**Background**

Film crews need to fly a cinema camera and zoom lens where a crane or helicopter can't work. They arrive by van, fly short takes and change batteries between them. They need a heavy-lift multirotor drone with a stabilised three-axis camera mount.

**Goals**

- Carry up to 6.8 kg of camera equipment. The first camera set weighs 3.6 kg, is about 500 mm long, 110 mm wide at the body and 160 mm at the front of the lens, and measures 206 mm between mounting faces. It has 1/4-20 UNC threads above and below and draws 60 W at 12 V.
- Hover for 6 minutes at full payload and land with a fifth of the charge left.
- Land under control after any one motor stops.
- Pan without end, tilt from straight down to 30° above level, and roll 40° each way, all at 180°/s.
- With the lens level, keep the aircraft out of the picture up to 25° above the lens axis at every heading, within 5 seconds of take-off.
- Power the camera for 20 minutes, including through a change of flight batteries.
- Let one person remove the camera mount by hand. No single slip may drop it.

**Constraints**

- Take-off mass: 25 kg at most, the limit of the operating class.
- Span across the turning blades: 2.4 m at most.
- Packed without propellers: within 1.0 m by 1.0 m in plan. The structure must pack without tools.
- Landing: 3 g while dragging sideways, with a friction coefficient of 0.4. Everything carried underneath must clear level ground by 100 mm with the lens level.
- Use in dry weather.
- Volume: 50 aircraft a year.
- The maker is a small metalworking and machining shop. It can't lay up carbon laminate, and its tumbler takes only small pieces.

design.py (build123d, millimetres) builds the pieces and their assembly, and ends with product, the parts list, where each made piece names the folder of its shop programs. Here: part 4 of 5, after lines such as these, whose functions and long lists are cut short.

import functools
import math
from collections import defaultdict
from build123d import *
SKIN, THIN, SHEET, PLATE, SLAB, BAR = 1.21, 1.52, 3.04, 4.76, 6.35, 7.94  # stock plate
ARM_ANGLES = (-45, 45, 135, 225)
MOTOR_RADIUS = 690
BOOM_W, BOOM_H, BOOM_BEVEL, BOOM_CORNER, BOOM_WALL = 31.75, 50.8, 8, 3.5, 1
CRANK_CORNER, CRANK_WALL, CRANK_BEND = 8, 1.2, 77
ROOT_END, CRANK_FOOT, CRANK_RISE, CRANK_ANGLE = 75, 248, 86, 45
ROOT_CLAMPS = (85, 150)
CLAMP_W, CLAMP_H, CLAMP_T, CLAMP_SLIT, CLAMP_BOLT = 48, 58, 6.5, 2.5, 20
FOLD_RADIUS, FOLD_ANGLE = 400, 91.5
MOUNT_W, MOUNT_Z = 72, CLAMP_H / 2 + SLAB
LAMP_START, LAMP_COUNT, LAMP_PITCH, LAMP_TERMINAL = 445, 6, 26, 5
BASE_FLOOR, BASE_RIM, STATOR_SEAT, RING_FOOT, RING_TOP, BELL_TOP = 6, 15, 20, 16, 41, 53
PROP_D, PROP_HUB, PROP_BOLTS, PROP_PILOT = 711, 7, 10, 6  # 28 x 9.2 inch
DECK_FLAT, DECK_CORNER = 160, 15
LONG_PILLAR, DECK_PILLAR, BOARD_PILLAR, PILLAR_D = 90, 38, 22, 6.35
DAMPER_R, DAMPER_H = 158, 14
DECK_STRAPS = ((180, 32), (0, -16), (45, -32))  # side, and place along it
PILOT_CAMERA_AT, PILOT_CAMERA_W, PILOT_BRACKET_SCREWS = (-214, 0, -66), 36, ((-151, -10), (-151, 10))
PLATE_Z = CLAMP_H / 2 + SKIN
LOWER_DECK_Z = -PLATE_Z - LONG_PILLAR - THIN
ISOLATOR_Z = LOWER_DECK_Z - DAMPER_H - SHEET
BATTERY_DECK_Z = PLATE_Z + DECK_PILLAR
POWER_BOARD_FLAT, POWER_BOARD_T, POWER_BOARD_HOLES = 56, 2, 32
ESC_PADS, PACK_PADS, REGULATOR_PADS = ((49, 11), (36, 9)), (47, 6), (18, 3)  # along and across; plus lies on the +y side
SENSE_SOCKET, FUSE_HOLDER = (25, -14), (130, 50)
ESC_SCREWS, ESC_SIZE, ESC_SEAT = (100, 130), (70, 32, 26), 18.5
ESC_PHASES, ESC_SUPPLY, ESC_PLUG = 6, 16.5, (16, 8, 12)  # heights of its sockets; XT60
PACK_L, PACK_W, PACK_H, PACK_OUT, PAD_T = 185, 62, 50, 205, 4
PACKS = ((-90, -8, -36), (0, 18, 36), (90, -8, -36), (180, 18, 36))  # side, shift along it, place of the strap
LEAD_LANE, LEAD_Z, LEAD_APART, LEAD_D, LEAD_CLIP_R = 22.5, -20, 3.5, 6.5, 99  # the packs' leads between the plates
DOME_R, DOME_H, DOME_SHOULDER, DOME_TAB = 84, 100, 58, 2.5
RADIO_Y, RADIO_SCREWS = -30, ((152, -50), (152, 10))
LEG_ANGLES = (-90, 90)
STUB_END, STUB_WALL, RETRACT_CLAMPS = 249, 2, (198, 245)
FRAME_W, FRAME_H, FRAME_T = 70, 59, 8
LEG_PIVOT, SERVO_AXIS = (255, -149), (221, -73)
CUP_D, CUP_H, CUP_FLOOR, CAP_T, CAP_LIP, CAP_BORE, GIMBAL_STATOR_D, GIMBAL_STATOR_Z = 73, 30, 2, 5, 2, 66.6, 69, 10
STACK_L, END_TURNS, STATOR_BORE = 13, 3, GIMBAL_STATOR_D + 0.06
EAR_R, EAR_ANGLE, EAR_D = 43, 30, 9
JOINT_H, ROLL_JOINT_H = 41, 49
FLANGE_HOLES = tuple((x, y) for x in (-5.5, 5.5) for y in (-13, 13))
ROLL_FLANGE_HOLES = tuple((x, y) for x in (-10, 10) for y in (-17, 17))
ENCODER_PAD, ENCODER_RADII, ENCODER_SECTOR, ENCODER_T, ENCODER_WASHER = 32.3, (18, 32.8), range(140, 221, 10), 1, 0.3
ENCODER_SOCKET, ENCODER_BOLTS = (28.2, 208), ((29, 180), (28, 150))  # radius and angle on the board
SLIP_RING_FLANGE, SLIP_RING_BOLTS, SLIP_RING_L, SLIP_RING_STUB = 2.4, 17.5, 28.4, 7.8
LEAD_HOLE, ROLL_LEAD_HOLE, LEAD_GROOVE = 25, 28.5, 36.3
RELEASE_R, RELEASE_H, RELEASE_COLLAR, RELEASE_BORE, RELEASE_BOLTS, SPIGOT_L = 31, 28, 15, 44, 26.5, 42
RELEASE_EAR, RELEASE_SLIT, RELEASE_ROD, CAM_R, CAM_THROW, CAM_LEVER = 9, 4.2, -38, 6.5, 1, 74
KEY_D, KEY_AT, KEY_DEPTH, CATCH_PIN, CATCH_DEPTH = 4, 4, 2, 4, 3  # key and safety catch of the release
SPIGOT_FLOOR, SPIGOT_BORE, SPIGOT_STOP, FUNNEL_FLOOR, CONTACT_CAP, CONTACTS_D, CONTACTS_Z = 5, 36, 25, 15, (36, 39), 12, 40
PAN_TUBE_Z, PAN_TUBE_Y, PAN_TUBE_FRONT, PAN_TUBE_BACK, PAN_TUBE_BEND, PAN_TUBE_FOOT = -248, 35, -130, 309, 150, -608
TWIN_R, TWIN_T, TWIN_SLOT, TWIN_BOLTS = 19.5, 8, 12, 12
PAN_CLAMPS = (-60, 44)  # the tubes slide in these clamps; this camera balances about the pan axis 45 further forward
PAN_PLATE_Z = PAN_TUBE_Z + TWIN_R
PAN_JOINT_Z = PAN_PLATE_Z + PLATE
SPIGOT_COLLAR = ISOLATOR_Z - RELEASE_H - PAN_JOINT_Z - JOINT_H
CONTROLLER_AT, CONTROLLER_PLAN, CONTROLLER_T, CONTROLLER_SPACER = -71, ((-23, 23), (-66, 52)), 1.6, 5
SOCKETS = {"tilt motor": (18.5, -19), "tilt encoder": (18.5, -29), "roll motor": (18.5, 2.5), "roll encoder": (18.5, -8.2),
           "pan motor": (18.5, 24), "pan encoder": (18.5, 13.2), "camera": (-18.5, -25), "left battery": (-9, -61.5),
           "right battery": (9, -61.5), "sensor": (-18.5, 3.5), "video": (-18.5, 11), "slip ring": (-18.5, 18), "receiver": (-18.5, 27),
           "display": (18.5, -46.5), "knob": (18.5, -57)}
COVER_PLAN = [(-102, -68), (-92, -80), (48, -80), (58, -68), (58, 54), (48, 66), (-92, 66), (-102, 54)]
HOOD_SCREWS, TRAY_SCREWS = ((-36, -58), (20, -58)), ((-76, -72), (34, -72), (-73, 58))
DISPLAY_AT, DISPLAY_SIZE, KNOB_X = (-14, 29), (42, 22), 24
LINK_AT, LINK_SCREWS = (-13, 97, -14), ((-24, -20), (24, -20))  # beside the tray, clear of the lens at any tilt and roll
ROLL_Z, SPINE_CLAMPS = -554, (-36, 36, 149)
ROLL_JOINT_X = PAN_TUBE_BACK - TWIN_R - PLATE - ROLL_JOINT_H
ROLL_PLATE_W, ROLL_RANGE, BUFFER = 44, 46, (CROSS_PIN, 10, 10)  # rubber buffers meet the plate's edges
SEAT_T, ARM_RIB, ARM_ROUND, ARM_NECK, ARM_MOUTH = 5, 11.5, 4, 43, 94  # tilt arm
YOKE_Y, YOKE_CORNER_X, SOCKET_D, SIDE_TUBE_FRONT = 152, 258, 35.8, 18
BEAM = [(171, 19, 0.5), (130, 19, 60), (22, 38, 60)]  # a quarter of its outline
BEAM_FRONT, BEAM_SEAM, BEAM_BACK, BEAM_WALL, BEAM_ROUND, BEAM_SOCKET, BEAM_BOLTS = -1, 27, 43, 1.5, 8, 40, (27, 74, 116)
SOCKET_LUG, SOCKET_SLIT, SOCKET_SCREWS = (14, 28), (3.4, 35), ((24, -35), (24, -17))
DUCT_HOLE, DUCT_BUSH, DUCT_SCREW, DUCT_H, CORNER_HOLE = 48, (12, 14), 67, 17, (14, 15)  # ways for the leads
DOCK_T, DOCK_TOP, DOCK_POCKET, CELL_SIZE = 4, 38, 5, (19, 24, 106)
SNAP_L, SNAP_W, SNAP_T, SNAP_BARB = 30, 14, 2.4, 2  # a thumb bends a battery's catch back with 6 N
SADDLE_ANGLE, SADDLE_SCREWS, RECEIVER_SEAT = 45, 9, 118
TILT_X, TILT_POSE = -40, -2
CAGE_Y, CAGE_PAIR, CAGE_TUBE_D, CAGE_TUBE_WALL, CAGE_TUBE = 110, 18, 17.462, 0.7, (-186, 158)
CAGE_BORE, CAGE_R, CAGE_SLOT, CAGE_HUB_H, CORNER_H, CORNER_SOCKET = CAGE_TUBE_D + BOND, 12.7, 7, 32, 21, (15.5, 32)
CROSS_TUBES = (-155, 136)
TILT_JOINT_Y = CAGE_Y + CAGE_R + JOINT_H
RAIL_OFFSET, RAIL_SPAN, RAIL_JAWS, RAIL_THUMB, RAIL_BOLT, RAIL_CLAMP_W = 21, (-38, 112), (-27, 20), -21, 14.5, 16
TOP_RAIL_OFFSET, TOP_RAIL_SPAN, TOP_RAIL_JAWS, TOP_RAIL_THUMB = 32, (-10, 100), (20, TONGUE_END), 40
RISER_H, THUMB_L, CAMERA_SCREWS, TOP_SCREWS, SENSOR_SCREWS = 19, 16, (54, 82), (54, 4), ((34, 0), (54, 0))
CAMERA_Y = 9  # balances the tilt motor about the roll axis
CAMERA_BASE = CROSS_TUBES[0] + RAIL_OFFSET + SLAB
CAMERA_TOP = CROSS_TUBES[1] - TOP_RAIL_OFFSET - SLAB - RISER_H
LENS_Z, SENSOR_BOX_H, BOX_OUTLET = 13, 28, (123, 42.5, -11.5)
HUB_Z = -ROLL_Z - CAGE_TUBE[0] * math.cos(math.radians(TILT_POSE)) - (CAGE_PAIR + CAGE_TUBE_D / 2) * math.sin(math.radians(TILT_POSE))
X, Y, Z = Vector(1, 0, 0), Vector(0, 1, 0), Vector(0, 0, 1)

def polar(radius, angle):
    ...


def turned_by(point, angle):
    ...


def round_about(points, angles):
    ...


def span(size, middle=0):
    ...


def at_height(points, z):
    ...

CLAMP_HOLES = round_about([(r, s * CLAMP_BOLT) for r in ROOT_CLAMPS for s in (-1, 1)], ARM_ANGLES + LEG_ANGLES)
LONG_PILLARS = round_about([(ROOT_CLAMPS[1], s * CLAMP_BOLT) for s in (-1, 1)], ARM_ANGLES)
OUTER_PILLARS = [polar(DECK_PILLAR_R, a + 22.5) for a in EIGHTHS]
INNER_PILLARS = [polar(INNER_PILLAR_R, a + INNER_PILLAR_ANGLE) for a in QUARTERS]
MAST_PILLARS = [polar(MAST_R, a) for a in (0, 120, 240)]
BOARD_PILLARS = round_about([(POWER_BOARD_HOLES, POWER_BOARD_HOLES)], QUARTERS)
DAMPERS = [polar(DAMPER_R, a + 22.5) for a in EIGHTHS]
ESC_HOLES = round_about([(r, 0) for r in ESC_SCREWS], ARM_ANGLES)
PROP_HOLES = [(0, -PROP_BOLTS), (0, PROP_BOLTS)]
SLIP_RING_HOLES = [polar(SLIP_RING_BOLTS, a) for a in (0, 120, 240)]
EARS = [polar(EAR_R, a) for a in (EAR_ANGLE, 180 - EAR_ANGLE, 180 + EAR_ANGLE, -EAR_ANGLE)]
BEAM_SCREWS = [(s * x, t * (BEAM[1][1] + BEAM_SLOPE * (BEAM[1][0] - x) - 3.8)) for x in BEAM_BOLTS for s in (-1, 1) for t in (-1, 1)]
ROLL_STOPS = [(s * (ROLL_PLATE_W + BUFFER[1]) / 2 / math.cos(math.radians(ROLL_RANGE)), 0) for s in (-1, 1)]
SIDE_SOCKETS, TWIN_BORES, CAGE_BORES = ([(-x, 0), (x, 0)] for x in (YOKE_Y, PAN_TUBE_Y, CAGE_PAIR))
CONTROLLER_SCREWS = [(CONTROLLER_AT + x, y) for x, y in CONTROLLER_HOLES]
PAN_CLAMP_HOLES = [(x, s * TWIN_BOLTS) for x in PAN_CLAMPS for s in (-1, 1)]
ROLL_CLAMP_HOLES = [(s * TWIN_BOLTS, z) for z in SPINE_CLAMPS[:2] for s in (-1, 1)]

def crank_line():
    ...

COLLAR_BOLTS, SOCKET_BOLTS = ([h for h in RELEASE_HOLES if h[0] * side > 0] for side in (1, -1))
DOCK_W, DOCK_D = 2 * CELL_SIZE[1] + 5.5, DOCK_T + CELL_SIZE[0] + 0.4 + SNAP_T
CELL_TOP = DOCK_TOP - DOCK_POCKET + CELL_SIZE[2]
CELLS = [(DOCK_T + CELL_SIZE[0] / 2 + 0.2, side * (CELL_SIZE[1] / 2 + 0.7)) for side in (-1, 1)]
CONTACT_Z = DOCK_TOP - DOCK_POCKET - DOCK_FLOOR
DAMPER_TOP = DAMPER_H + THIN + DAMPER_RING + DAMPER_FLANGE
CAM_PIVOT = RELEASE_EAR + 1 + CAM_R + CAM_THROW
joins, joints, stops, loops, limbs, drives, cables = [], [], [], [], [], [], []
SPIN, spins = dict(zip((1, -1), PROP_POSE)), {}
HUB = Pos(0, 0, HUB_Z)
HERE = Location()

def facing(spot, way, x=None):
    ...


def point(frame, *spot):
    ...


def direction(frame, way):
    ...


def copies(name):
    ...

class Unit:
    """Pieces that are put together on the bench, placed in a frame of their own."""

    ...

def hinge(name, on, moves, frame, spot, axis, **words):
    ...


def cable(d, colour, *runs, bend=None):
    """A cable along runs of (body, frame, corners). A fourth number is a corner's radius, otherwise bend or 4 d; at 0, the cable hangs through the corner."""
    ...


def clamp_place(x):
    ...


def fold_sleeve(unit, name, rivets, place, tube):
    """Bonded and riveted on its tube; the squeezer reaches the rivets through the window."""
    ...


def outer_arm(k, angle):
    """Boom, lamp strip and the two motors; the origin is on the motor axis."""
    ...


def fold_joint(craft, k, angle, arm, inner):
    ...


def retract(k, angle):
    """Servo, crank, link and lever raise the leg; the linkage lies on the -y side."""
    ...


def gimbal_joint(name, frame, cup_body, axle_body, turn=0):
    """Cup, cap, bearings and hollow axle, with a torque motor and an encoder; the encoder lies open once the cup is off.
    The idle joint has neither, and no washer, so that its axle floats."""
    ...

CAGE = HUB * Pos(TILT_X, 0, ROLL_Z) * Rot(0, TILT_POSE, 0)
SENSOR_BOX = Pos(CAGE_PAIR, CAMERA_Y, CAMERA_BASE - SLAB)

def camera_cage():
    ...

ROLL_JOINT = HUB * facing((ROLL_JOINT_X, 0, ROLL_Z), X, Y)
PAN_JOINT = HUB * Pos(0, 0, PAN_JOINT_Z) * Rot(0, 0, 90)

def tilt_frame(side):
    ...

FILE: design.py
def tilt_stage():
    """The cage between its two joints, whose pilots centre them on its hubs."""
    cage = camera_cage()
    cage.tubes = []
    for side, name in ((-1, "tilt"), (1, "idle")):
        joint = gimbal_joint(name, tilt_frame(side), "yoke", "cage", -side * TILT_POSE)
        arm = joint.put("Tilt arm", HERE, -Z)
        joint.screws("Cap screw M3x40", at_height(EARS, -SEAT_T), -Z)
        cage.tubes.append(joint.put("Side tube", facing((SIDE_TUBE_FRONT - TILT_X, 0, TILT_JOINT_Y - YOKE_Y), X), X, glue=arm))
        cage.mount(joint, Y * side, 30)
        cage.screws("Cap screw M3x30", [(x, side * (CAGE_Y - CAGE_R), z) for x, z in FLANGE_HOLES], -Y * side)
    return cage


def camera_on_rails():
    rig = Unit("camera", CAGE * Pos(0, CAMERA_Y, 0), "cage")
    rig.step([rig.copy("Camera"), rig.copy("Lens", facing((36, 0, LENS_Z), -X, -Y)), rig.copy("Media drive")], Z, 0)
    low, high = CAMERA_BASE - SLAB, CAMERA_TOP + RISER_H + SLAB
    rig.put("Camera rail", Pos(CAGE_PAIR, 0, low), -Z)
    rig.screws("Camera screw", [(CAGE_PAIR + x, 0, low) for x in CAMERA_SCREWS], -Z, travel=14)
    rig.put("Top riser", Pos(CAGE_PAIR + TOP_SCREWS[0], 0, CAMERA_TOP))
    rig.put("Top rail", facing((CAGE_PAIR, 0, high), -Z, X))
    rig.screws("Long camera screw", [(CAGE_PAIR + TOP_SCREWS[0], 0, high)], Z, travel=34)
    return rig


def roll_yoke():
    yoke = gimbal_joint("roll", ROLL_JOINT, "yoke", "pan")
    yoke.screws("Cap screw M3x35", at_height(BEAM_SCREWS, BEAM_FRONT), -Z)
    yoke.put("Roll bush", facing((0, 0, ROLL_JOINT_H + PLATE), -Z), body="pan", press=yoke.axle)
    yoke.buffers = []
    for side, (x, y) in zip((-1, 1), ROLL_STOPS):
        pin = yoke.put("Stop pin", facing((x, y, BEAM_BACK + BUFFER[2]), -Z), press=yoke.cap)
        yoke.buffers.append(yoke.put("Roll buffer", Pos(x, y, BEAM_BACK), press=pin))
        yoke.put("Wall bush", Pos(side * DUCT_HOLE, 0, BEAM_FRONT - 0.75), -Z, 10, press=yoke.cup)
        yoke.put("Corner cap", facing((side * BEAM[0][0], 0, YOKE_CORNER_X - ROLL_JOINT_X), X * side, Z), X * side, 10, glue=yoke.cup)
    yoke.put("Duct cover", Pos(0, 0, BEAM_FRONT), -Z)
    yoke.screws("Button screw M3x8", [(s * DUCT_SCREW, 0, BEAM_FRONT - 2.5) for s in (-1, 1)], -Z)
    cage = tilt_stage()
    yoke.mount(cage, -Z, BEAM_SOCKET + 5)
    joins.extend([tube, yoke.cup, "clamp"] for tube in cage.tubes)
    yoke.screws("Cap screw M3x14", [(x - SOCKET_LUG[0] / 2, y, z) for x, _ in SIDE_SOCKETS for y, z in SOCKET_SCREWS], -X)
    yoke.frame, yoke.body = CAGE, "cage"
    yoke.mount(camera_on_rails(), -X, 300)
    for z, offset, x, out in ((CROSS_TUBES[0], RAIL_OFFSET, RAIL_THUMB, -1), (CROSS_TUBES[1], TOP_RAIL_OFFSET, TOP_RAIL_THUMB, 1)):
        yoke.screws("Thumb screw", [(CAGE_PAIR + x, CAMERA_Y, z + out * (THUMB_L - offset))], Z * out, travel=THUMB_L)
    return yoke


BEND = Pos(PAN_TUBE_BACK - PAN_TUBE_BEND, 0, PAN_TUBE_Z - PAN_TUBE_BEND) * Rot(0, SADDLE_ANGLE, 0)


def gimbal():
    pan = Unit("gimbal", HUB, "pan")
    joint = gimbal_joint("pan", PAN_JOINT, "pan", "spigot", -90)
    pan.mount(joint)
    pan.put("Pan plate", Pos(0, 0, PAN_PLATE_Z), -Z)
    pan.screws("Cap screw M3x40", at_height(round_about(EARS, [90]), PAN_PLATE_Z), -Z)
    slip = pan.aside("slip ring", Pos(0, 0, PAN_PLATE_Z))
    slip.step([slip.copy("Slip ring case"), core := slip.copy("Slip ring core", body="spigot")], Z, 30)
    slip.put("Slip ring sleeve", Pos(0, 0, 1.5), body="spigot", press=[core, joint.axle])
    pan.mount(slip, -Z, 30)
    pan.screws("Button screw M3x6", at_height(SLIP_RING_HOLES, PAN_PLATE_Z - SLIP_RING_FLANGE), -Z)
    clamps = pan.put_all("Twin clamp", [facing((x, 0, PAN_TUBE_Z), X, Y) for x in PAN_CLAMPS], -Z)
    pan.screws("Button screw M4x12", at_height(PAN_CLAMP_HOLES, PAN_JOINT_Z), Z)
    pan.put_all("Board spacer", [Pos(x, y, PAN_JOINT_Z) for x, y in CONTROLLER_SCREWS])
    pan.put("Controller board", Pos(CONTROLLER_AT, 0, PAN_JOINT_Z + CONTROLLER_SPACER))
    pan.screws("Button screw M3x10", at_height(CONTROLLER_SCREWS, PAN_JOINT_Z + CONTROLLER_SPACER + CONTROLLER_T), Z)
    tubes = [pan.put("Pan tube", Pos(0, s * PAN_TUBE_Y, PAN_TUBE_Z), X, 200, clamp=clamps) for s in (-1, 1)]
    pan.screws("Button screw M4x35", [(x, 0, PAN_TUBE_Z - TWIN_R) for x in PAN_CLAMPS], -Z)
    for z in reversed(SPINE_CLAMPS):
        clamps.append(pan.put("Twin clamp", facing((PAN_TUBE_BACK, 0, ROLL_Z + z), Z, Y), -Z, 220, clamp=tubes))
        for tube, y in zip(tubes, (-PAN_TUBE_Y, PAN_TUBE_Y) if z > SPINE_CLAMPS[0] else ()):
            pan.put("Spine sleeve", facing((PAN_TUBE_BACK, y, ROLL_Z + z - TWIN_T / 2), -Z), -Z, 210, glue=tube)
    pan.screws("Button screw M4x35", [(PAN_TUBE_BACK + TWIN_R, 0, ROLL_Z + z) for z in SPINE_CLAMPS], X)
    pan.put("Stop collar", facing((PAN_TUBE_FRONT + 18, -PAN_TUBE_Y, PAN_TUBE_Z), -X, -Y), -X, clamp=tubes[0])
    for tube, y in zip(tubes, (-PAN_TUBE_Y, PAN_TUBE_Y)):
        pan.put("Tube plug", facing((PAN_TUBE_FRONT, y, PAN_TUBE_Z), -X), -X, press=tube)
        pan.put("Tube plug", facing((PAN_TUBE_BACK, y, PAN_TUBE_FOOT), -Z), -Z, press=tube)
    outward, spine_front, spine_back = Vector(direction(BEND, Z)), PAN_TUBE_BACK - TWIN_R, PAN_TUBE_BACK + TWIN_R
    saddle = pan.put("Inner saddle", BEND, -outward, clamp=tubes)
    pan.put("Outer saddle", BEND, outward, clamp=tubes)
    pan.screws("Tapping screw 2.9x32", [point(BEND, 0, s * SADDLE_SCREWS, PAN_TUBE_BEND + 20) for s in (-1, 1)], outward)
    pan.put("Gimbal receiver", BEND * Pos(0, -28, RECEIVER_SEAT), -outward, glue=saddle)
    pan.put("Lens control", Pos(spine_front, -34, ROLL_Z + SPINE_CLAMPS[2]), -Y, glue=clamps[2])

    hood = pan.aside("hood", Pos(0, 0, PAN_TUBE_Z))
    cover, side = hood.put("Pan hood"), COVER_PLAN[1][1]
    hood.put("Display", facing((DISPLAY_AT[0], side + 2, DISPLAY_AT[1]), -Y, X), -Y, glue=cover)
    hood.put("Menu knob", facing((KNOB_X, side, DISPLAY_AT[1]), -Y), -Y, glue=cover)
    pan.mount(hood)
    pan.screws("Tapping screw 2.9x13", at_height(HOOD_SCREWS, PAN_PLATE_Z), -Z)
    tray = pan.aside("tray", Pos(0, 0, PAN_TUBE_Z))
    tray.put("Pan tray")
    tray.put("Video link", Pos(LINK_AT), -Z)
    tray.screws("Button screw M3x8", [Vector(LINK_AT) + (x, y, 2.5) for x, y in LINK_SCREWS], Z)
    pan.mount(tray, -Z)
    pan.screws("Tapping screw 2.9x13", at_height(TRAY_SCREWS, PAN_TUBE_Z - 4), -Z, travel=40)
    spigot = Pos(0, 0, PAN_JOINT_Z + JOINT_H)
    pan.spigot = pan.put("Release spigot", spigot, body="spigot")
    pan.screws("Cap screw M3x10", at_height(FLANGE_HOLES, PAN_JOINT_Z + JOINT_H + SPIGOT_FLOOR), Z, "spigot", SPIGOT_L + 10)
    cap = pan.put("Contact cap", spigot * Pos(0, 0, CONTACT_CAP[0]), body="spigot", glue=pan.spigot)
    pan.put("Contact pads", spigot * facing((0, 0, CONTACTS_Z), -Z), body="spigot", glue=cap)

    plate, yoke = pan.put("Roll plate", facing((spine_front - PLATE, 0, ROLL_Z), X, Y), -X), roll_yoke()
    pan.screws("Button screw M4x12", [(spine_front - PLATE, y, ROLL_Z + z) for y, z in ROLL_CLAMP_HOLES], -X)
    pan.mount(yoke, -X, 60)
    pan.screws("Cap screw M4x10", [(spine_front, y, ROLL_Z + z) for y, z in ROLL_FLANGE_HOLES], X, travel=50)
    dock = Pos(spine_back, 0, ROLL_Z)
    holder = pan.aside("dock", dock)
    shell = holder.put("Battery dock")
    for x, y in CELLS:
        holder.put("Dock contact", Pos(x, y, CONTACT_Z), Z, 20, glue=shell)
    pan.mount(holder, X, 60)
    pan.screws("Button screw M4x12", [point(dock, DOCK_T, s * TWIN_BOLTS, SPINE_CLAMPS[0]) for s in (-1, 1)], X, travel=40)
    pan.screws("Countersunk screw M4x12", [point(dock, DOCK_T, s * TWIN_BOLTS, SPINE_CLAMPS[2]) for s in (-1, 1)], X, travel=14)
    for k, (x, y) in enumerate(CELLS, 1):
        pan.put("Gimbal battery", dock * Pos(x, y, DOCK_TOP - DOCK_POCKET), travel=130, snap=shell)
        root, (near, far) = CELL_TOP - SNAP_L, span(SNAP_W + 1, y)
        limbs.append({"name": f"battery catch {k}", "of": shell, "at": point(pan.frame * dock, DOCK_D - SNAP_T / 2, y, root),
                      "axis": [0, 1, 0], "range": [0, 5],
                      "box": [[DOCK_D - SNAP_T - SNAP_BARB - 0.5, near, root + 0.2], [DOCK_D + 5, far, CELL_TOP + 12]]})

    hinge("pan", "spigot", "pan", HUB, (0, 0, PAN_JOINT_Z + CUP_H / 2), Z)
    hinge("roll", "pan", "yoke", ROLL_JOINT, (0, 0, BEAM_BACK / 2), Z, range=[-ROLL_RANGE, ROLL_RANGE])
    stops.extend({"joint": "roll", "at": end * ROLL_RANGE, "between": [buffer, plate]} for end, buffer in zip((-1, 1), yoke.buffers))
    hinge("tilt", "yoke", "cage", CAGE, (0, CUP_H / 2 - TILT_JOINT_Y, 0), Y, range=[-90 - TILT_POSE, 90 - TILT_POSE])
    return pan


def quick_release():
    """A quarter turn of the cam lever frees the spigot; the gimbal then hangs on the catch until its knob is pulled."""
    unit, middle = Unit("isolator", HUB * Pos(0, 0, ISOLATOR_Z), "frame"), RELEASE_COLLAR / 2 - RELEASE_H
    plate = unit.put("Isolator plate")
    unit.put("Contact pins", Pos(0, 0, CONTACTS_Z - SPIGOT_COLLAR - RELEASE_H), glue=plate)
    unit.put("Release socket", HERE, -Z)
    unit.screws("Button screw M4x12", at_height(SOCKET_BOLTS, SHEET), Z)
    collar = unit.put("Release collar", Pos(0, 0, -RELEASE_H), -Z)
    unit.screws("Button screw M4x25", at_height(COLLAR_BOLTS, SHEET), Z)
    unit.put("Release key", facing((RELEASE_BORE / 2 - KEY_DEPTH, 0, KEY_AT - RELEASE_H), X), X, 20, press=collar)
    catch = facing((0, RELEASE_R, middle), Y)
    body, unit.catch = unit.copy("Catch body", catch), unit.copy("Catch pin", catch, "catch")
    unit.step([body, unit.catch], Y, 20)
    unit.put("Washer M5", facing((RELEASE_ROD, -RELEASE_EAR, middle), -Y), -Y, 10)
    pivot = (RELEASE_ROD, -CAM_PIVOT, middle)
    cam = [unit.copy("Lever rod", Pos(pivot)), unit.copy("Release lever", Pos(pivot), "cam lever")]
    unit.step(cam, -Y, 40)
    unit.screws("Nut M5", [(RELEASE_ROD, RELEASE_EAR, middle)], Y, travel=8)
    hinge("cam lever", "frame", "cam lever", unit.frame, pivot, Z, range=[0, 90], holds_by=cam)
    joints.append({"name": "catch", "type": "slide", "on": "frame", "moves": "catch", "at": point(unit.frame, 0, RELEASE_R, middle),
                   "axis": [0, 1, 0], "range": [0, CATCH_DEPTH + 1], "holds_by": [body, unit.catch]})
    return unit


PLUG = Pos(170, 124, 40) * Rot(-28, 10, 0)
BALANCE_PLUG = Pos(176, 120, 182) * Rot(25, 0, 90)
ESC_MIDDLE = sum(ESC_SCREWS) / 2


def speed_controllers(unit, z, way):
    """Each is plugged to a pigtail that is soldered into the power board on the bench."""
    for angle in ARM_ANGLES:
        place = Rot(0, 0, angle) * facing((ESC_MIDDLE, 0, z), way, X)
        case = unit.put("Speed controller", place, way)
        unit.put("Supply plug", place * facing((-ESC_SIZE[0] / 2, 0, ESC_SUPPLY), -X, Y) * Pos(0, 0, -3), direction(place, -X), 12,
                 press=case)

def aircraft():
    craft, half = Unit("craft", HUB, "frame"), CLAMP_H / 2
    bottom = craft.put("Bottom plate", Pos(0, 0, -PLATE_Z))
    for side, _, _ in PACKS:
        craft.put("Lead clip", Rot(0, 0, side + LEAD_LANE) * Pos(LEAD_CLIP_R, 0, -half), glue=bottom)
    for angle in ARM_ANGLES:
        craft.put("Lead trim", Rot(0, 0, angle) * Pos(0, 0, -PLATE_Z), travel=10, glue=bottom)
    craft.put("Pilot bracket", HERE, -Z)
    craft.screws("Tapping screw 2.9x9.5", at_height(PILOT_BRACKET_SCREWS, -half), Z)
    craft.put("Pilot camera", Pos(PILOT_CAMERA_AT), -X)
    for side in (-1, 1):
        craft.screws("Button screw M3x6", [Vector(PILOT_CAMERA_AT) + Y * side * (PILOT_CAMERA_W / 2 + 2.5)], Y * side)
    craft.put_all("Board pillar", [Pos(x, y, -PLATE_Z - BOARD_PILLAR) for x, y in ESC_HOLES], -Z)
    craft.screws("Button screw M3x8", at_height(ESC_HOLES, -half), Z)

    sleeves = []
    for k, angle in enumerate(ARM_ANGLES, 1):
        root = craft.aside(f"root {k}", Rot(0, 0, angle))
        tube = root.put("Crank")
        for r in reversed(ROOT_CLAMPS):
            root.put("Root clamp", clamp_place(r), -X, r - ROOT_END + 10, clamp=tube)
        sleeves.append(fold_sleeve(root, "Inner sleeve", "Crank rivet", Pos(FOLD_RADIUS, 0, CRANK_RISE), tube))
        if k == 1:
            root.put("Loop patch", Pos(CRANK_FOOT, 0, 0) * Rot(0, -CRANK_ANGLE, 0) * facing((52, -BOOM_W / 2, 0), -Y, X), -Y, glue=tube)
        if k == 2:
            root.put("Patch antenna", facing((212, -BOOM_W / 2, 0), -Y, X), -Y, glue=tube)
        craft.mount(root)
    for k, angle in enumerate(LEG_ANGLES, 1):
        root = craft.aside(f"stub {k}", Rot(0, 0, angle))
        tube = root.put("Stub", Pos(ROOT_END, 0, 0))
        for r in ROOT_CLAMPS + RETRACT_CLAMPS:
            root.put("Boom clamp", clamp_place(r), X, STUB_END - r + 10, clamp=tube)
        craft.mount(root)
    holder = craft.put("Radio holder")

    top = craft.aside("top")
    plate = top.put("Top plate", Pos(0, 0, half))
    for angle in (0, 180):
        top.put("Signal trim", Rot(0, 0, angle) * Pos(0, 0, half), travel=10, glue=plate)
    top.put_all("Board pillar", [Pos(x, y, half - BOARD_PILLAR) for x, y in BOARD_PILLARS], -Z)
    top.screws("Button screw M3x8", at_height(BOARD_PILLARS, PLATE_Z), Z)
    top.put("Power board", Pos(0, 0, half - BOARD_PILLAR - POWER_BOARD_T), -Z)
    top.screws("Button screw M3x8", at_height(BOARD_PILLARS, half - BOARD_PILLAR - POWER_BOARD_T), -Z)
    top.put_all("Deck pillar", [Pos(x, y, PLATE_Z) for x, y in OUTER_PILLARS + INNER_PILLARS])
    top.screws("Button screw M3x10", at_height(OUTER_PILLARS + INNER_PILLARS, half), -Z)
    craft.mount(top)
    craft.put_all("Long pillar", [Pos(x, y, -PLATE_Z - LONG_PILLAR) for x, y in LONG_PILLARS], -Z)
    craft.screws("Cap screw M3x65", at_height(CLAMP_HOLES, PLATE_Z), Z)
    craft.screws("Nut M3", at_height([h for h in CLAMP_HOLES if h not in LONG_PILLARS], -PLATE_Z), -Z)
    for side in (-1, 1):
        craft.screws("Tapping screw 2.9x9.5", at_height(RADIO_SCREWS, side * PLATE_Z), Z * side)
    craft.put("Data radio", facing((DECK_FLAT + 0.5, RADIO_Y, -4), X, Y), X, glue=holder)
    craft.put("Flight controller", Pos(0, 0, PLATE_Z), glue=plate)
    for side in (-1, 1):
        craft.put("Regulator", Pos(0, side * 54, PLATE_Z), glue=plate)
        craft.put("Fuse holder", Pos(side * FUSE_HOLDER[0], side * FUSE_HOLDER[1], PLATE_Z), glue=plate)
    esc_z = -PLATE_Z - BOARD_PILLAR
    speed_controllers(craft, esc_z, -Z)
    craft.screws("Cap screw M3x25", at_height(ESC_HOLES, esc_z - ESC_SEAT), -Z)

    deck, deck_top = craft.aside("lower deck"), LOWER_DECK_Z + THIN
    plate = deck.put("Lower deck", Pos(0, 0, LOWER_DECK_Z))
    speed_controllers(deck, deck_top, Z)
    deck.screws("Cap screw M3x25", at_height(ESC_HOLES, deck_top + ESC_SEAT), Z)
    deck.screws("Nut M3", at_height(ESC_HOLES, LOWER_DECK_Z), -Z)
    deck.put("Radio receiver", Pos(151, 32, deck_top) * Rot(0, 0, 90), glue=plate)
    deck.put_all("Damper", [Pos(x, y, LOWER_DECK_Z - DAMPER_H) for x, y in DAMPERS], -Z)
    deck.put_all("Damper ring", [Pos(x, y, deck_top) for x, y in DAMPERS])
    deck.put_all("Damper sleeve", [Pos(x, y, LOWER_DECK_Z - DAMPER_H) for x, y in DAMPERS])
    craft.mount(deck, -Z)
    craft.screws("Button screw M3x10", at_height(LONG_PILLARS, LOWER_DECK_Z), -Z)
    isolator = quick_release()
    craft.mount(isolator, -Z)
    craft.screws("Button screw M3x30", at_height(DAMPERS, ISOLATOR_Z), -Z)
    for x, y in DAMPERS:
        nut = craft.copy("Nut M3", Pos(x, y, ISOLATOR_Z + SHEET + DAMPER_TOP))
        craft.steps.append({"put": [nut], "path": [[0, 0, 10], [x, y, 0]]})
    for side, y in DECK_STRAPS:
        craft.tie("Deck strap", Rot(0, 0, side) * Pos(0, y, 0), plate)

    for k, angle in enumerate(LEG_ANGLES, 1):
        craft.mount(retract(k, angle), Vector(*polar(1, angle)), 120)
        craft.screws("Cap screw M3x65", round_about([(r, s * CLAMP_BOLT, half) for r in RETRACT_CLAMPS for s in (-1, 1)], [angle]), Z)

    deck, deck_top = craft.aside("battery deck"), BATTERY_DECK_Z + THIN
    plate = deck.put("Battery deck", Pos(0, 0, BATTERY_DECK_Z))
    deck.put_all("Deck pillar", [Pos(x, y, deck_top) for x, y in MAST_PILLARS])
    deck.screws("Button screw M3x10", at_height(MAST_PILLARS, BATTERY_DECK_Z), -Z)
    mast = deck.put("Antenna plate", Pos(0, 0, deck_top + DECK_PILLAR))
    deck.screws("Button screw M3x10", at_height(MAST_PILLARS, deck_top + DECK_PILLAR + THIN), Z)
    deck.put("Satellite receiver", Pos(0, 0, deck_top + DECK_PILLAR + THIN), glue=mast)
    pads = [deck.put("Grip pad", Rot(0, 0, side) * Pos(0, 0, deck_top), glue=plate) for side, _, _ in PACKS]
    craft.mount(deck)
    craft.put("Dome", Pos(0, 0, deck_top), Z, 110)
    craft.screws("Button screw M3x10", at_height(OUTER_PILLARS, deck_top) + at_height(INNER_PILLARS, deck_top + DOME_TAB), Z)

    arms = [outer_arm(k, angle) for k, angle in enumerate(ARM_ANGLES, 1)]
    for k, (angle, arm, inner) in enumerate(zip(ARM_ANGLES, arms, sleeves), 1):
        fold_joint(craft, k, angle, arm, inner)
    pan = gimbal()
    craft.mount(pan, -Z, 40)
    craft.steps[-1]["aside"] = {isolator.catch: [0, CATCH_DEPTH + 1, 0]}
    joints.append({"name": "release", "type": "slide", "on": "frame", "moves": "spigot", "axis": [0, 0, -1], "range": [0, RELEASE_H],
                   "at": point(HUB, 0, 0, ISOLATOR_Z - RELEASE_COLLAR), "after": {"cam lever": 90, "catch": CATCH_DEPTH + 1},
                   "comes_out": True, "holds_by": [isolator.catch, pan.spigot]})

    for (side, shift, strap), pad in zip(PACKS, pads):
        turn, middle = Rot(0, 0, side), PACK_OUT - PACK_W / 2
        pack = craft.put("Flight pack", turn * Pos(middle, shift, deck_top + PAD_T), rests=pad)
        craft.tie("Pack strap", turn * Pos(middle, strap, BATTERY_DECK_Z), pack, plate)
        craft.put("Power plug", turn * PLUG, Vector(*polar(1, side + 15)))
        craft.put("Balance plug", turn * Pos(0, shift, 0) * BALANCE_PLUG)

    # The two rotors of a pair turn against each other, and so do neighbouring arms.
    for k, arm in enumerate(arms):
        for name, frame, up in arm.motors:
            craft.frame, hand = frame, up * (-1) ** k
            craft.put("Propeller CCW" if hand > 0 else "Propeller CW",
                      Pos(0, 0, BELL_TOP + PROP_HUB / 2) * Rot(0, 0, SPIN[up]) * Rot(90 - 90 * up, 0, 0) * Pos(0, 0, -PROP_HUB / 2),
                      body=name)
            craft.put("Prop plate", Rot(0, 0, SPIN[up]) * Pos(0, 0, BELL_TOP + PROP_HUB), body=name)
            craft.screws("Button screw M4x16", at_height(round_about(PROP_HOLES, [SPIN[up]]), BELL_TOP + PROP_HUB + THIN), Z, name)
            spins[name] = hand
    return craft


# ---------------------------------------------------------------- wiring
BOARD_TOP = CLAMP_H / 2 - BOARD_PILLAR
BOARD_UNDERSIDE = BOARD_TOP - POWER_BOARD_T
ESC_FEET = (-PLATE_Z - BOARD_PILLAR, LOWER_DECK_Z + THIN)
POLES = ((1, "red"), (-1, "black"))


def fixed(angle, *corners):
    return "frame", HUB * Rot(0, 0, angle), corners


def through_crank(y, z):
    """From the mouth of a crank to its fold, beside the centre line."""
    mouth, foot, knee, end = crank_line()
    back = z * math.tan(math.radians(CRANK_ANGLE / 2))
    return [(mouth[0] + 15, y, z), *((x - back, y, height + z, CRANK_BEND) for x, height in (foot, knee)), (end[0], y, end[1] + z)]


def through_boom(k, angle, y, z, *tip):
    """From the fold to corners counted from the motor axis. The waves hold 38 of slack; folding draws out 27 at most."""
    wave = [(x, y, z + 36 * (n % 2), 12) for n, x in enumerate(range(-256, -111, 36))]
    return f"arm {k}", HUB * Rot(0, 0, angle) * Pos(MOTOR_RADIUS, 0, CRANK_RISE), wave + list(tip)


def arm_wiring(k, angle):
    esc_end, motor_lead = ESC_MIDDLE - ESC_SIZE[0] / 2, MOUNT_Z + (BASE_FLOOR + BASE_RIM) / 2
    hub_side, s = (0 if abs(angle) < 90 else 180), (1 if angle % 180 == 45 else -1)
    for up, foot, (pad, apart), z in zip((1, -1), ESC_FEET, ESC_PADS, (-19.5, -15.8)):
        level, supply = foot - up * ESC_PHASES, foot - up * ESC_SUPPLY
        for y in (-4, 0, 4):
            riser = (64, y) if up > 0 else (52 + y, 0)
            tip = [(-76, y, up * 15, 20), (12, y, up * 15), (44, 2 * y + 7 * up, y - up * 6, 30),
                   (86 + 2 * y, 3 * y + 7 * up, y - up * 4, 22), (72 + y, 2 * y, up * motor_lead, 22), (33, y, up * motor_lead),
                   (25, y, up * (MOUNT_Z + 14.5))]
            cable(3.5, "black", fixed(angle, (esc_end, y, level), (*riser, level), (*riser, z), *through_crank(y, z)),
                  through_boom(k, angle, y, z, *tip))
        for pole, colour in POLES:
            cable(4, colour, fixed(angle, (pad, pole * apart, BOARD_UNDERSIDE), (pad, pole * apart, supply),
                                   (esc_end + 3 - ESC_PLUG[2], pole * 3.6, supply)))
        y = s * (4 + 1.5 * up)
        cable(2, "grey", fixed(hub_side, (35, y, 41), (103, y, 41), (103, y, level)),
              fixed(angle, (105, -s * 40, level), (105, -s * ESC_SIZE[1] / 2, level)))
    lamp_end, lamp_z = LAMP_START + LAMP_COUNT * LAMP_PITCH - MOTOR_RADIUS, -BOOM_H / 2 - LAMP_TERMINAL + 1.5
    for pole, colour in POLES:
        y, feed = 9 * pole, 3 * s + pole
        round_the_collar = [(-70, y, -18), (-26, y, -20), (-26, 32 * pole, -20), (-60, 33 * pole, -20), (-81, 29 * pole, -20),
                            (-81, 19 * pole, lamp_z), (-81, 3 * pole, lamp_z)]
        cable(1.6, colour, fixed(hub_side, (22, feed - 52, 37), (40, feed - 52, 37), (68, feed - 8, 37), (68, feed - 8, 14)),
              fixed(angle, (58, y - 4 * s, 8), *through_crank(y, -17)),
              through_boom(k, angle, y, -17, *round_the_collar, (lamp_end, 3 * pole, lamp_z)))


def pack_wiring(side, shift):
    middle, end, top = PACK_OUT - PACK_W / 2, shift + PACK_L / 2 - 2, BATTERY_DECK_Z + THIN + PAD_T + PACK_H
    for pole, colour in POLES:
        x, y = middle + 4.5 * pole, 5 * pole
        cable(LEAD_D, colour, fixed(side, (x, end + 2, top - 3.5), (x, end + 18, top + 10), (x, end + 36, top + 46),
                                    (x + 2, max(end + 72, 162), top + 32), point(PLUG, y, 0, 66), point(PLUG, y, 0, 26)), bend=22)
        lane = [turned_by((r, -LEAD_APART * pole, LEAD_Z), LEAD_LANE) for r in (160, 76)]
        cable(LEAD_D, colour, fixed(side, point(PLUG, y, 0, -26), point(PLUG, y, 0, -58), *lane,
                                    *((PACK_PADS[0], pole * PACK_PADS[1], z) for z in (LEAD_Z, BOARD_UNDERSIDE))), bend=21)
    for y in (-6, 0, 6):
        plug = Pos(0, shift, 0) * BALANCE_PLUG
        cable(1.6, "black", fixed(side, (middle + 16 + y / 2, end, top - 9), (middle + 16 + y / 2, end + 16, top - 4),
                                  point(plug, y / 3, 0, -26), point(plug, y, 0, 0)), bend=18)


def frame_wiring():
    for side in (0, 180):
        (x, y), (pad, apart) = FUSE_HOLDER, REGULATOR_PADS
        cable(2.4, "red", fixed(side, (pad, apart, BOARD_TOP), (pad, apart, 19), (122, 12, 19), (122, 12, 39), (x + 26, 24, 39),
                                (x + 26, y, 39), (x + 13, y, 39)))
        cable(2.4, "red", fixed(side, (x - 13, y, 39), (100, y - 3, 39), (42, 57, 37), (22, 57, 37)))
        cable(2.4, "black", fixed(side, (22, 51, 37), (42, 51, 37), (76, 9, 37), (76, 6, 19), (pad, -apart, 19), (pad, -apart, BOARD_TOP)))
        cable(3, "black", fixed(side, (0, 42, 37), (0, 22, 37)))
        # each retract servo has its signal from the flight controller and its 12 V from a regulator
        for d, colour, start, z in ((2, "grey", [(35, 12, 46), (96, 12, 46)], -44),
                                    (3, "red", [(22, 46, 39), (52, 44, 39), (96, 18, 39)], -48)):
            round_the_hub = [(*polar(ESC_MIDDLE, a), z, 40) for a in (24, 45, 68)]
            cable(d, colour, fixed(side, *start, (*start[-1][:2], z), *round_the_hub),
                  fixed(side + 90, (135, -8, z), (SERVO_AXIS[0] - 14.5, -8, z)))
    cable(2, "grey", fixed(0, (*SENSE_SOCKET, BOARD_TOP + 4), (*SENSE_SOCKET, 22), (62, -4, 16), (62, -4, 35), (35, -4, 35)))
    cable(2.4, "red", fixed(0, (22, 62, 39), (62, 60, 39), (128, 28, 39), (128, 28, 12), (DECK_FLAT + 0.5, 24, 12)))
    video = FRAME_W / 2 + SHEET + 12
    cable(2.4, "red", fixed(0, (22, -60, 37), (46, -60, 37), (92, -16, 37), (92, -16, -44),
                            *((*polar(ESC_MIDDLE + 5, -a), -44, 40) for a in (24, 45, 64))),
          fixed(LEG_ANGLES[0], (145, video, -70), (168, video, -70)))
    x, _, z = PILOT_CAMERA_AT
    cable(2.4, "black", fixed(0, (x + 10, -8, z - 10), (-170, -8, z - 10), *((*polar(130, a), -86, 40) for a in (200, 225, 250))),
          fixed(LEG_ANGLES[0], (128, video - 10, -86), (150, video, -82), (168, video, -82)))
    mast = BATTERY_DECK_Z + 2 * THIN + DECK_PILLAR + 5
    cable(3, "black", fixed(0, (35, -14, 46), (58, -8, 46), (58, 0, mast), (25, 0, mast)))
    cable(3, "black", fixed(0, (35, 17, 38), (120, 24, 38), (120, 24, 5), (DECK_FLAT + 0.5, 24, 5)))
    cable(2, "black", fixed(0, (DECK_FLAT + 8, RADIO_Y + 58, -12), (DECK_FLAT + 8, 50, -12), (DECK_FLAT + 14, 88, -30)),
          fixed(ARM_ANGLES[1], (184, -19, -12), (196, -19, -8)))
    receiver = LOWER_DECK_Z + THIN + 6
    cable(2.4, "black", fixed(0, (35, 0, 46), (112, 0, 46), (112, 0, receiver + 4), (126, 28, receiver), (142, 30, receiver)))
    cable(1.6, "black", fixed(0, (151, 38, receiver + 6), (152, 48, -72), (162, 58, -58), (176, 60, -92), (183, 60, -158), (187, 60, -216)),
          bend=0)
    cable(3, "black", fixed(180, (35, 0, 46), (112, 0, 46), (112, 0, -88), (0, 0, -88), (0, 0, ISOLATOR_Z + SHEET)))
    cable(3, "black", ("spigot", HUB, [(0, 0, PAN_JOINT_Z + JOINT_H + CONTACTS_Z - 6), (0, 0, PAN_PLATE_Z)]))


def gimbal_wiring():
    board = PAN_JOINT_Z + CONTROLLER_SPACER + CONTROLLER_T
    dock, duct = PAN_TUBE_BACK + TWIN_R + DOCK_T + CELL_SIZE[0] / 2, BEAM_FRONT - DUCT_H + 4

    def pan(*corners):
        return "pan", HUB, corners

    def from_socket(name, y, z, x=-39):
        """Up from the controller board, over its edge and down through the pan plate."""
        socket_x, socket_y = CONTROLLER_AT + SOCKETS[name][0], SOCKETS[name][1]
        return [(socket_x, socket_y, board + 4), (socket_x, socket_y, board + 22), (x, y, board + 22), (x, y, z)]

    def to_encoder():
        """From the groove round the inside of a cap, with slack to lift the cap off."""
        (r, angle), z = ENCODER_SOCKET, ENCODER_PAD - 2.8
        return [(*polar(r, a), z, 12) for a in (52, 85, 118)] + [(*polar(r, 357 - angle), z + 0.7)]

    def up_the_groove(frame, body):
        return body, frame, [(LEAD_HOLE + 1, 2, 4.3), (*polar(31, EAR_ANGLE - 6), 4.8), (*polar(LEAD_GROOVE + 1, EAR_ANGLE), 9),
                             (*polar(LEAD_GROOVE + 1, EAR_ANGLE), 26), (*polar(32, EAR_ANGLE + 2), 29.5), *to_encoder()]

    def down_the_spine(name, y, dz):
        """Past the slip ring, then between the tubes, through the clamps' slots and the inner saddle."""
        wide, level = math.copysign(max(abs(y), 5) + 7.5, y), PAN_TUBE_Z + dz
        saddle = [(*point(BEND, x, y, RECEIVER_SEAT + 7.5 + dz), 60) for x in (-36, 36)]
        return [*from_socket(name, wide, level), (12, wide, level), (34, y, level), (170, y, level, 60), *saddle,
                (PAN_TUBE_BACK + dz, y, ROLL_Z + SPINE_CLAMPS[2] + 18, 30)]

    def through_roll_axle(name, y, dz, side, height):
        return pan(*down_the_spine(name, y, dz), (PAN_TUBE_BACK + dz, y, ROLL_Z + 26), (PAN_TUBE_BACK + dz, side, ROLL_Z + height),
                   (ROLL_JOINT_X + 20, side, ROLL_Z + height))

    def into_the_beam(side, x, y):
        return [(x, y, duct), (side * DUCT_HOLE, y, duct), (side * DUCT_HOLE, y, 14)]

    def along_the_yoke(side, x, y):
        return "yoke", ROLL_JOINT, [*into_the_beam(side, x, y), (side * YOKE_Y, y, 14), (side * YOKE_Y, y, -160)]

    def tilt_way(side, y, *end):
        return "yoke", tilt_frame(side), [(60, y, 8), (42, y, -0.6), *((x, y, z) for x, z in end)]

    # pan motor and encoder, slip ring, display, knob and video link
    under, winding = PAN_PLATE_Z - 4.5, GIMBAL_STATOR_Z - END_TURNS
    cable(2.4, "black", pan(*from_socket("pan motor", 21, under - 2), (-16, 19, under - 2), (1, LEAD_HOLE, under)),
          ("pan", PAN_JOINT, [(LEAD_HOLE, -1.5, 2), (LEAD_HOLE + 1, -1.5, winding)]))
    cable(1.8, "grey", pan(*from_socket("pan encoder", 23, under + 2, -34), (-2, LEAD_HOLE, under + 2)), up_the_groove(PAN_JOINT, "pan"))
    cable(2.4, "black", pan(*from_socket("slip ring", 0, PAN_PLATE_Z - 38), (0, 0, PAN_PLATE_Z - 38), (0, 0, PAN_PLATE_Z - SLIP_RING_L)))
    face, display_z = COVER_PLAN[1][1], PAN_TUBE_Z + DISPLAY_AT[1]
    for name, x, lane, back in (("display", DISPLAY_AT[0], -47, 2), ("knob", KNOB_X, -67, 5)):
        cable(1.8, "grey", pan(*from_socket(name, lane, 0, -40)[:3], (x, lane + 1, display_z + 4), (x, face + back, display_z)))
    link = HUB * Pos(0, 0, PAN_TUBE_Z) * Pos(LINK_AT)
    cable(2.4, "black", pan(*from_socket("video", 0, 0)[:1], (-89, 11, board + 16), (-56, 38, board + 14), (-50, 56, board - 1),
                            (-50, 56, PAN_TUBE_Z), (-50, 88, PAN_TUBE_Z)),
          ("pan", link, [(-112, 0, 14, 16), (-116, 0, -22, 16), (-84, 0, -22, 16), (-78, 0, -8), (-68, 0, -8)]))

    for side, name in ((-1, "left battery"), (1, "right battery")):
        for dz, colour in ((3, "red"), (0, "black")):
            y, level = side * CELL_SIZE[1] / 2 + dz - 1.5, ROLL_Z + 13 + dz
            cable(2.4, colour, pan(*down_the_spine(name, side * 9.5, dz), (PAN_TUBE_BACK + dz, side * 9.5, level), (dock, y, level),
                                   (dock, y, ROLL_Z + CONTACT_Z)))

    # roll and tilt: motor and encoder leads of each joint
    cable(2.4, "black", through_roll_axle("roll motor", 6, -2, 4, -2),
          ("yoke", ROLL_JOINT, [(4, -2, duct + 2), (ROLL_LEAD_HOLE, -2, duct + 2), (ROLL_LEAD_HOLE, -2, winding)]))
    cable(1.8, "grey", through_roll_axle("roll encoder", 6, 2, 4, 4),
          ("yoke", ROLL_JOINT, [*into_the_beam(1, 4, 4), (*polar(48, EAR_ANGLE - 2), 29.5), (*polar(32, EAR_ANGLE), 29.5), *to_encoder()]))
    cable(2.4, "black", through_roll_axle("tilt motor", -6, -2, -4, -2), along_the_yoke(-1, -4, -2),
          tilt_way(-1, -2, (34, -7), (LEAD_HOLE, -6), (LEAD_HOLE + 1, winding)))
    cable(1.8, "grey", through_roll_axle("tilt encoder", -6, 2, -4, 2), along_the_yoke(-1, -4, 2),
          tilt_way(-1, 2, (34, -6), (LEAD_HOLE, -5)), up_the_groove(tilt_frame(-1), "yoke"))

    # cage: the camera's supply and the inertial sensor's lead share no wire
    box, (outlet_x, _, outlet_z) = CAGE * SENSOR_BOX, BOX_OUTLET
    for name, d, colour, lane, y, end in (("camera", 1.8, "red", -10.5, -2.4, [(98, -2, -17)]),
                                          ("camera", 1.8, "black", -8.5, -0.4, [(98, 2, -17)]),
                                          ("sensor", 2.4, "grey", -3.5, 2, [(92, 22, -8), (92, 22, -18)])):
        cable(d, colour, through_roll_axle(name, lane, -3, 0, y), along_the_yoke(1, 0, y), tilt_way(1, y, (32, -8.2), (0, -8.2), (0, 20)),
              ("cage", CAGE, [(y, CAGE_Y - 24, 0), (4 + y, CAGE_Y - 24, -110, 30)]),
              ("cage", box, [(outlet_x - y, 68, outlet_z, 20), (outlet_x - y, end[0][1], outlet_z), *end]))
    cable(2.4, "black", pan(*down_the_spine("receiver", 9.5, -3)[:-3], point(BEND, -40, 9.5, RECEIVER_SEAT - 7),
                            point(BEND, -30, 4, RECEIVER_SEAT - 7), point(BEND, -30, -8, RECEIVER_SEAT - 7)))

    # leads that hang outside
    back = Vector(point(Pos(0, 0, -HUB_Z) * CAGE, 212, 0, -40))
    control = PAN_TUBE_BACK - TWIN_R - 26

    def hanging(body, *corners):
        return body, HUB, corners

    cable(4.5, "black", ("cage", box, [(98, -20, -17), (113, -24, -14), (outlet_x, -42, outlet_z)]),
          hanging("cage", (107, -51, -709), (126, -60, -730), (167, -50, -737), (199, -35, -721), (212, -28, -679), (204, -25, -630),
                  (188, -25, -606), (back.X, -25, -602)), bend=0)
    cable(3, "black", hanging("pan", (control + 9, -34, ROLL_Z + SPINE_CLAMPS[2] - 64), (264, -34, -484), (230, -34, -508)),
          hanging("cage", (208, -32, -556), (200, -40, -625), (193, -40, -700), (196, -26, -737), (215, -10, -722), (224, -8, -658),
                  (206, -8, -598), (back.X, -8, -584)), bend=0)
    # the camera's video goes by SDI, in a loop that stays 100 clear of the ground and through the inner saddle, to the video link
    cable(3, "black", ("pan", link, [(68, -16, -10), (92, -20, -10)]),
          hanging("pan", (150, 34, -274), *(point(BEND, x, 22, RECEIVER_SEAT + 6) for x in (-20, 0)),
                  point(BEND, 22, 18, RECEIVER_SEAT - 6), point(BEND, 12, -6, RECEIVER_SEAT - 28), (203, -50, -387), (201, -62, -491),
                  (193, -66, -609), (196, -63, -725), (202, -52, -755), (206, -27, -766)),
          hanging("cage", (204, -2, -755), (199, 8, -725), (200, 10, -650), (190, 10, -600), (back.X, 10, -590)), bend=0)
    cable(2.4, "black", pan(point(BEND, -40, -40, RECEIVER_SEAT - 15), (153, -40, -321), (140, -40, -367), (154, -40, -410),
                            (198, -40, -430), (control, -40, -422)), bend=0)
    cable(3.5, "black", pan(point(BEND, 30, -40, RECEIVER_SEAT - 15), (229, -40, -352), (226, -40, -370), (238, -40, -392),
                            (control, -40, -400)), bend=0)
    # the receiver's two aerials
    cable(2, "black", pan(point(BEND, 0, -8, RECEIVER_SEAT - 7), point(BEND, 0, 2, RECEIVER_SEAT - 7),
                          point(BEND, -20, 4, RECEIVER_SEAT - 6), (190, 6, -272), (240, 2, -252), (306, 0, -258), (351, 0, -281),
                          (376, 0, -321), (366, 0, -352), (334, 0, -370),
                          *((PAN_TUBE_BACK + TWIN_R - 2, 0, ROLL_Z + SPINE_CLAMPS[2] + z) for z in (21, 14, 8))), bend=0)
    cable(1.6, "grey", pan(point(BEND, -52, -44, RECEIVER_SEAT - 7), (174, -54, -266), (163, -56, -243)), bend=0)


def wiring():
    for k, angle in enumerate(ARM_ANGLES, 1):
        arm_wiring(k, angle)
    for side, shift, _ in PACKS:
        pack_wiring(side, shift)
    frame_wiring()
    gimbal_wiring()


if __name__ == "__main__":
    order = aircraft().steps
    wiring()
    assembly = Compound(children=[
        *copies("Bottom plate"),  # Bottom plate
        *copies("Lead clip"),  # Lead clip
        *copies("Lead trim"),  # Lead trim
        *copies("Pilot bracket"),  # Pilot bracket
        *copies("Tapping screw 2.9x9.5"),  # Tapping screw 2.9x9.5
        *copies("Pilot camera"),  # Pilot camera
        *copies("Button screw M3x6"),  # Button screw M3x6
        *copies("Board pillar"),  # Board pillar
        *copies("Button screw M3x8"),  # Button screw M3x8
        *copies("Crank"),  # Crank
        *copies("Root clamp"),  # Root clamp
        *copies("Inner sleeve"),  # Inner sleeve
        *copies("Crank rivet"),  # Crank rivet
        *copies("Fold liner"),  # Fold liner
        *copies("Loop patch"),  # Loop patch
        *copies("Patch antenna"),  # Patch antenna
        *copies("Stub"),  # Stub
        *copies("Boom clamp"),  # Boom clamp
        *copies("Radio holder"),  # Radio holder
        *copies("Top plate"),  # Top plate
        *copies("Signal trim"),  # Signal trim
        *copies("Power board"),  # Power board
        *copies("Deck pillar"),  # Deck pillar
        *copies("Button screw M3x10"),  # Button screw M3x10
        *copies("Long pillar"),  # Long pillar
        *copies("Cap screw M3x65"),  # Cap screw M3x65
        *copies("Nut M3"),  # Nut M3
        *copies("Data radio"),  # Data radio
        *copies("Flight controller"),  # Flight controller
        *copies("Regulator"),  # Regulator
        *copies("Fuse holder"),  # Fuse holder
        *copies("Speed controller"),  # Speed controller
        *copies("Supply plug"),  # Supply plug
        *copies("Cap screw M3x25"),  # Cap screw M3x25
        *copies("Lower deck"),  # Lower deck
        *copies("Radio receiver"),  # Radio receiver
        *copies("Damper"),  # Damper
        *copies("Damper ring"),  # Damper ring
        *copies("Damper sleeve"),  # Damper sleeve
        *copies("Isolator plate"),  # Isolator plate
        *copies("Contact pins"),  # Contact pins
        *copies("Release socket"),  # Release socket
        *copies("Button screw M4x12"),  # Button screw M4x12
        *copies("Release collar"),  # Release collar
        *copies("Button screw M4x25"),  # Button screw M4x25
        *copies("Release key"),  # Release key
        *copies("Catch body"),  # Catch body
        *copies("Catch pin"),  # Catch pin
        *copies("Washer M5"),  # Washer M5
        *copies("Lever rod"),  # Lever rod
        *copies("Release lever"),  # Release lever
        *copies("Nut M5"),  # Nut M5
        *copies("Button screw M3x30"),  # Button screw M3x30
        *copies("Deck strap"),  # Deck strap
        *copies("Servo cheek"),  # Servo cheek
        *copies("Pivot bush"),  # Pivot bush
        *copies("Crank bearing"),  # Crank bearing
        *copies("Crank bush"),  # Crank bush
        *copies("Cap screw M3x8"),  # Cap screw M3x8
        *copies("Servo case"),  # Servo case
        *copies("Servo output"),  # Servo output
        *copies("Crank shaft"),  # Crank shaft
        *copies("Drive pin"),  # Drive pin
        *copies("Countersunk screw M2.5x30"),  # Countersunk screw M2.5x30
        *copies("Retract frame"),  # Retract frame
        *copies("Countersunk screw M3x10"),  # Countersunk screw M3x10
        *copies("Leg holder"),  # Leg holder
        *copies("Pivot shaft"),  # Pivot shaft
        *copies("Holder pin"),  # Holder pin
        *copies("Strut"),  # Strut
        *copies("Skid tee"),  # Skid tee
        *copies("Skid"),  # Skid
        *copies("Skid cap"),  # Skid cap
        *copies("Pivot spacer"),  # Pivot spacer
        *copies("Plain cheek"),  # Plain cheek
        *copies("Video transmitter"),  # Video transmitter
        *copies("Mushroom antenna"),  # Mushroom antenna
        *copies("Leg lever"),  # Leg lever
        *copies("Link pin"),  # Link pin
        *copies("Lever pin"),  # Lever pin
        *copies("Servo crank"),  # Servo crank
        *copies("Crank pin"),  # Crank pin
        *copies("Retract link"),  # Retract link
        *copies("E-clip"),  # E-clip
        *copies("Battery deck"),  # Battery deck
        *copies("Antenna plate"),  # Antenna plate
        *copies("Satellite receiver"),  # Satellite receiver
        *copies("Grip pad"),  # Grip pad
        *copies("Dome"),  # Dome
        *copies("Boom"),  # Boom
        *copies("Outer sleeve"),  # Outer sleeve
        *copies("Boom rivet"),  # Boom rivet
        *copies("Red lamp strip"),  # Red lamp strip
        *copies("Tip collar"),  # Tip collar
        *copies("Motor base"),  # Motor base
        *copies("Motor bearing outer"),  # Motor bearing outer
        *copies("Motor bearing inner"),  # Motor bearing inner
        *copies("Motor stator"),  # Motor stator
        *copies("Motor bell"),  # Motor bell
        *copies("Magnet ring"),  # Magnet ring
        *copies("Motor shaft"),  # Motor shaft
        *copies("Motor spring"),  # Motor spring
        *copies("Shaft collar"),  # Shaft collar
        *copies("Button screw M4x10"),  # Button screw M4x10
        *copies("Motor plate"),  # Motor plate
        *copies("Cap screw M4x12"),  # Cap screw M4x12
        *copies("Cap screw M3x70"),  # Cap screw M3x70
        *copies("Cross brace"),  # Cross brace
        *copies("Brace strut"),  # Brace strut
        *copies("Button screw M3x12"),  # Button screw M3x12
        *copies("Green lamp strip"),  # Green lamp strip
        *copies("Friction washer"),  # Friction washer
        *copies("Fold pin"),  # Fold pin
        *copies("Pin cap"),  # Pin cap
        *copies("Fold spring"),  # Fold spring
        *copies("Lock pin"),  # Lock pin
        *copies("Joint axle"),  # Joint axle
        *copies("Joint cap"),  # Joint cap
        *copies("Joint cup"),  # Joint cup
        *copies("Joint bearing outer"),  # Joint bearing outer
        *copies("Joint bearing inner"),  # Joint bearing inner
        *copies("Nylon washer"),  # Nylon washer
        *copies("Encoder board"),  # Encoder board
        *copies("Cap screw M2x4"),  # Cap screw M2x4
        *copies("Joint washer"),  # Joint washer
        *copies("Rotor hub"),  # Rotor hub
        *copies("Gimbal rotor"),  # Gimbal rotor
        *copies("Code disc"),  # Code disc
        *copies("Gimbal stator"),  # Gimbal stator
        *copies("Lock nut"),  # Lock nut
        *copies("Pan plate"),  # Pan plate
        *copies("Cap screw M3x40"),  # Cap screw M3x40
        *copies("Slip ring case"),  # Slip ring case
        *copies("Slip ring core"),  # Slip ring core
        *copies("Slip ring sleeve"),  # Slip ring sleeve
        *copies("Twin clamp"),  # Twin clamp
        *copies("Board spacer"),  # Board spacer
        *copies("Controller board"),  # Controller board
        *copies("Pan tube"),  # Pan tube
        *copies("Button screw M4x35"),  # Button screw M4x35
        *copies("Spine sleeve"),  # Spine sleeve
        *copies("Stop collar"),  # Stop collar
        *copies("Tube plug"),  # Tube plug
        *copies("Inner saddle"),  # Inner saddle
        *copies("Outer saddle"),  # Outer saddle
        *copies("Tapping screw 2.9x32"),  # Tapping screw 2.9x32
        *copies("Gimbal receiver"),  # Gimbal receiver
        *copies("Lens control"),  # Lens control
        *copies("Pan hood"),  # Pan hood
        *copies("Display"),  # Display
        *copies("Menu knob"),  # Menu knob
        *copies("Tapping screw 2.9x13"),  # Tapping screw 2.9x13
        *copies("Pan tray"),  # Pan tray
        *copies("Video link"),  # Video link
        *copies("Release spigot"),  # Release spigot
        *copies("Cap screw M3x10"),  # Cap screw M3x10
        *copies("Contact cap"),  # Contact cap
        *copies("Contact pads"),  # Contact pads
        *copies("Roll plate"),  # Roll plate
        *copies("Roll axle"),  # Roll axle
        *copies("Yoke lid"),  # Yoke lid
        *copies("Yoke beam"),  # Yoke beam
        *copies("Roll bearing outer"),  # Roll bearing outer
        *copies("Roll bearing inner"),  # Roll bearing inner
        *copies("Roll hub"),  # Roll hub
        *copies("Roll washer"),  # Roll washer
        *copies("Roll nut"),  # Roll nut
        *copies("Cap screw M3x35"),  # Cap screw M3x35
        *copies("Roll bush"),  # Roll bush
        *copies("Stop pin"),  # Stop pin
        *copies("Roll buffer"),  # Roll buffer
        *copies("Wall bush"),  # Wall bush
        *copies("Corner cap"),  # Corner cap
        *copies("Duct cover"),  # Duct cover
        *copies("Cage hub"),  # Cage hub
        *copies("Cage tube"),  # Cage tube
        *copies("Corner clamp"),  # Corner clamp
        *copies("Cage collar"),  # Cage collar
        *copies("Cage bush"),  # Cage bush
        *copies("Cross tube"),  # Cross tube
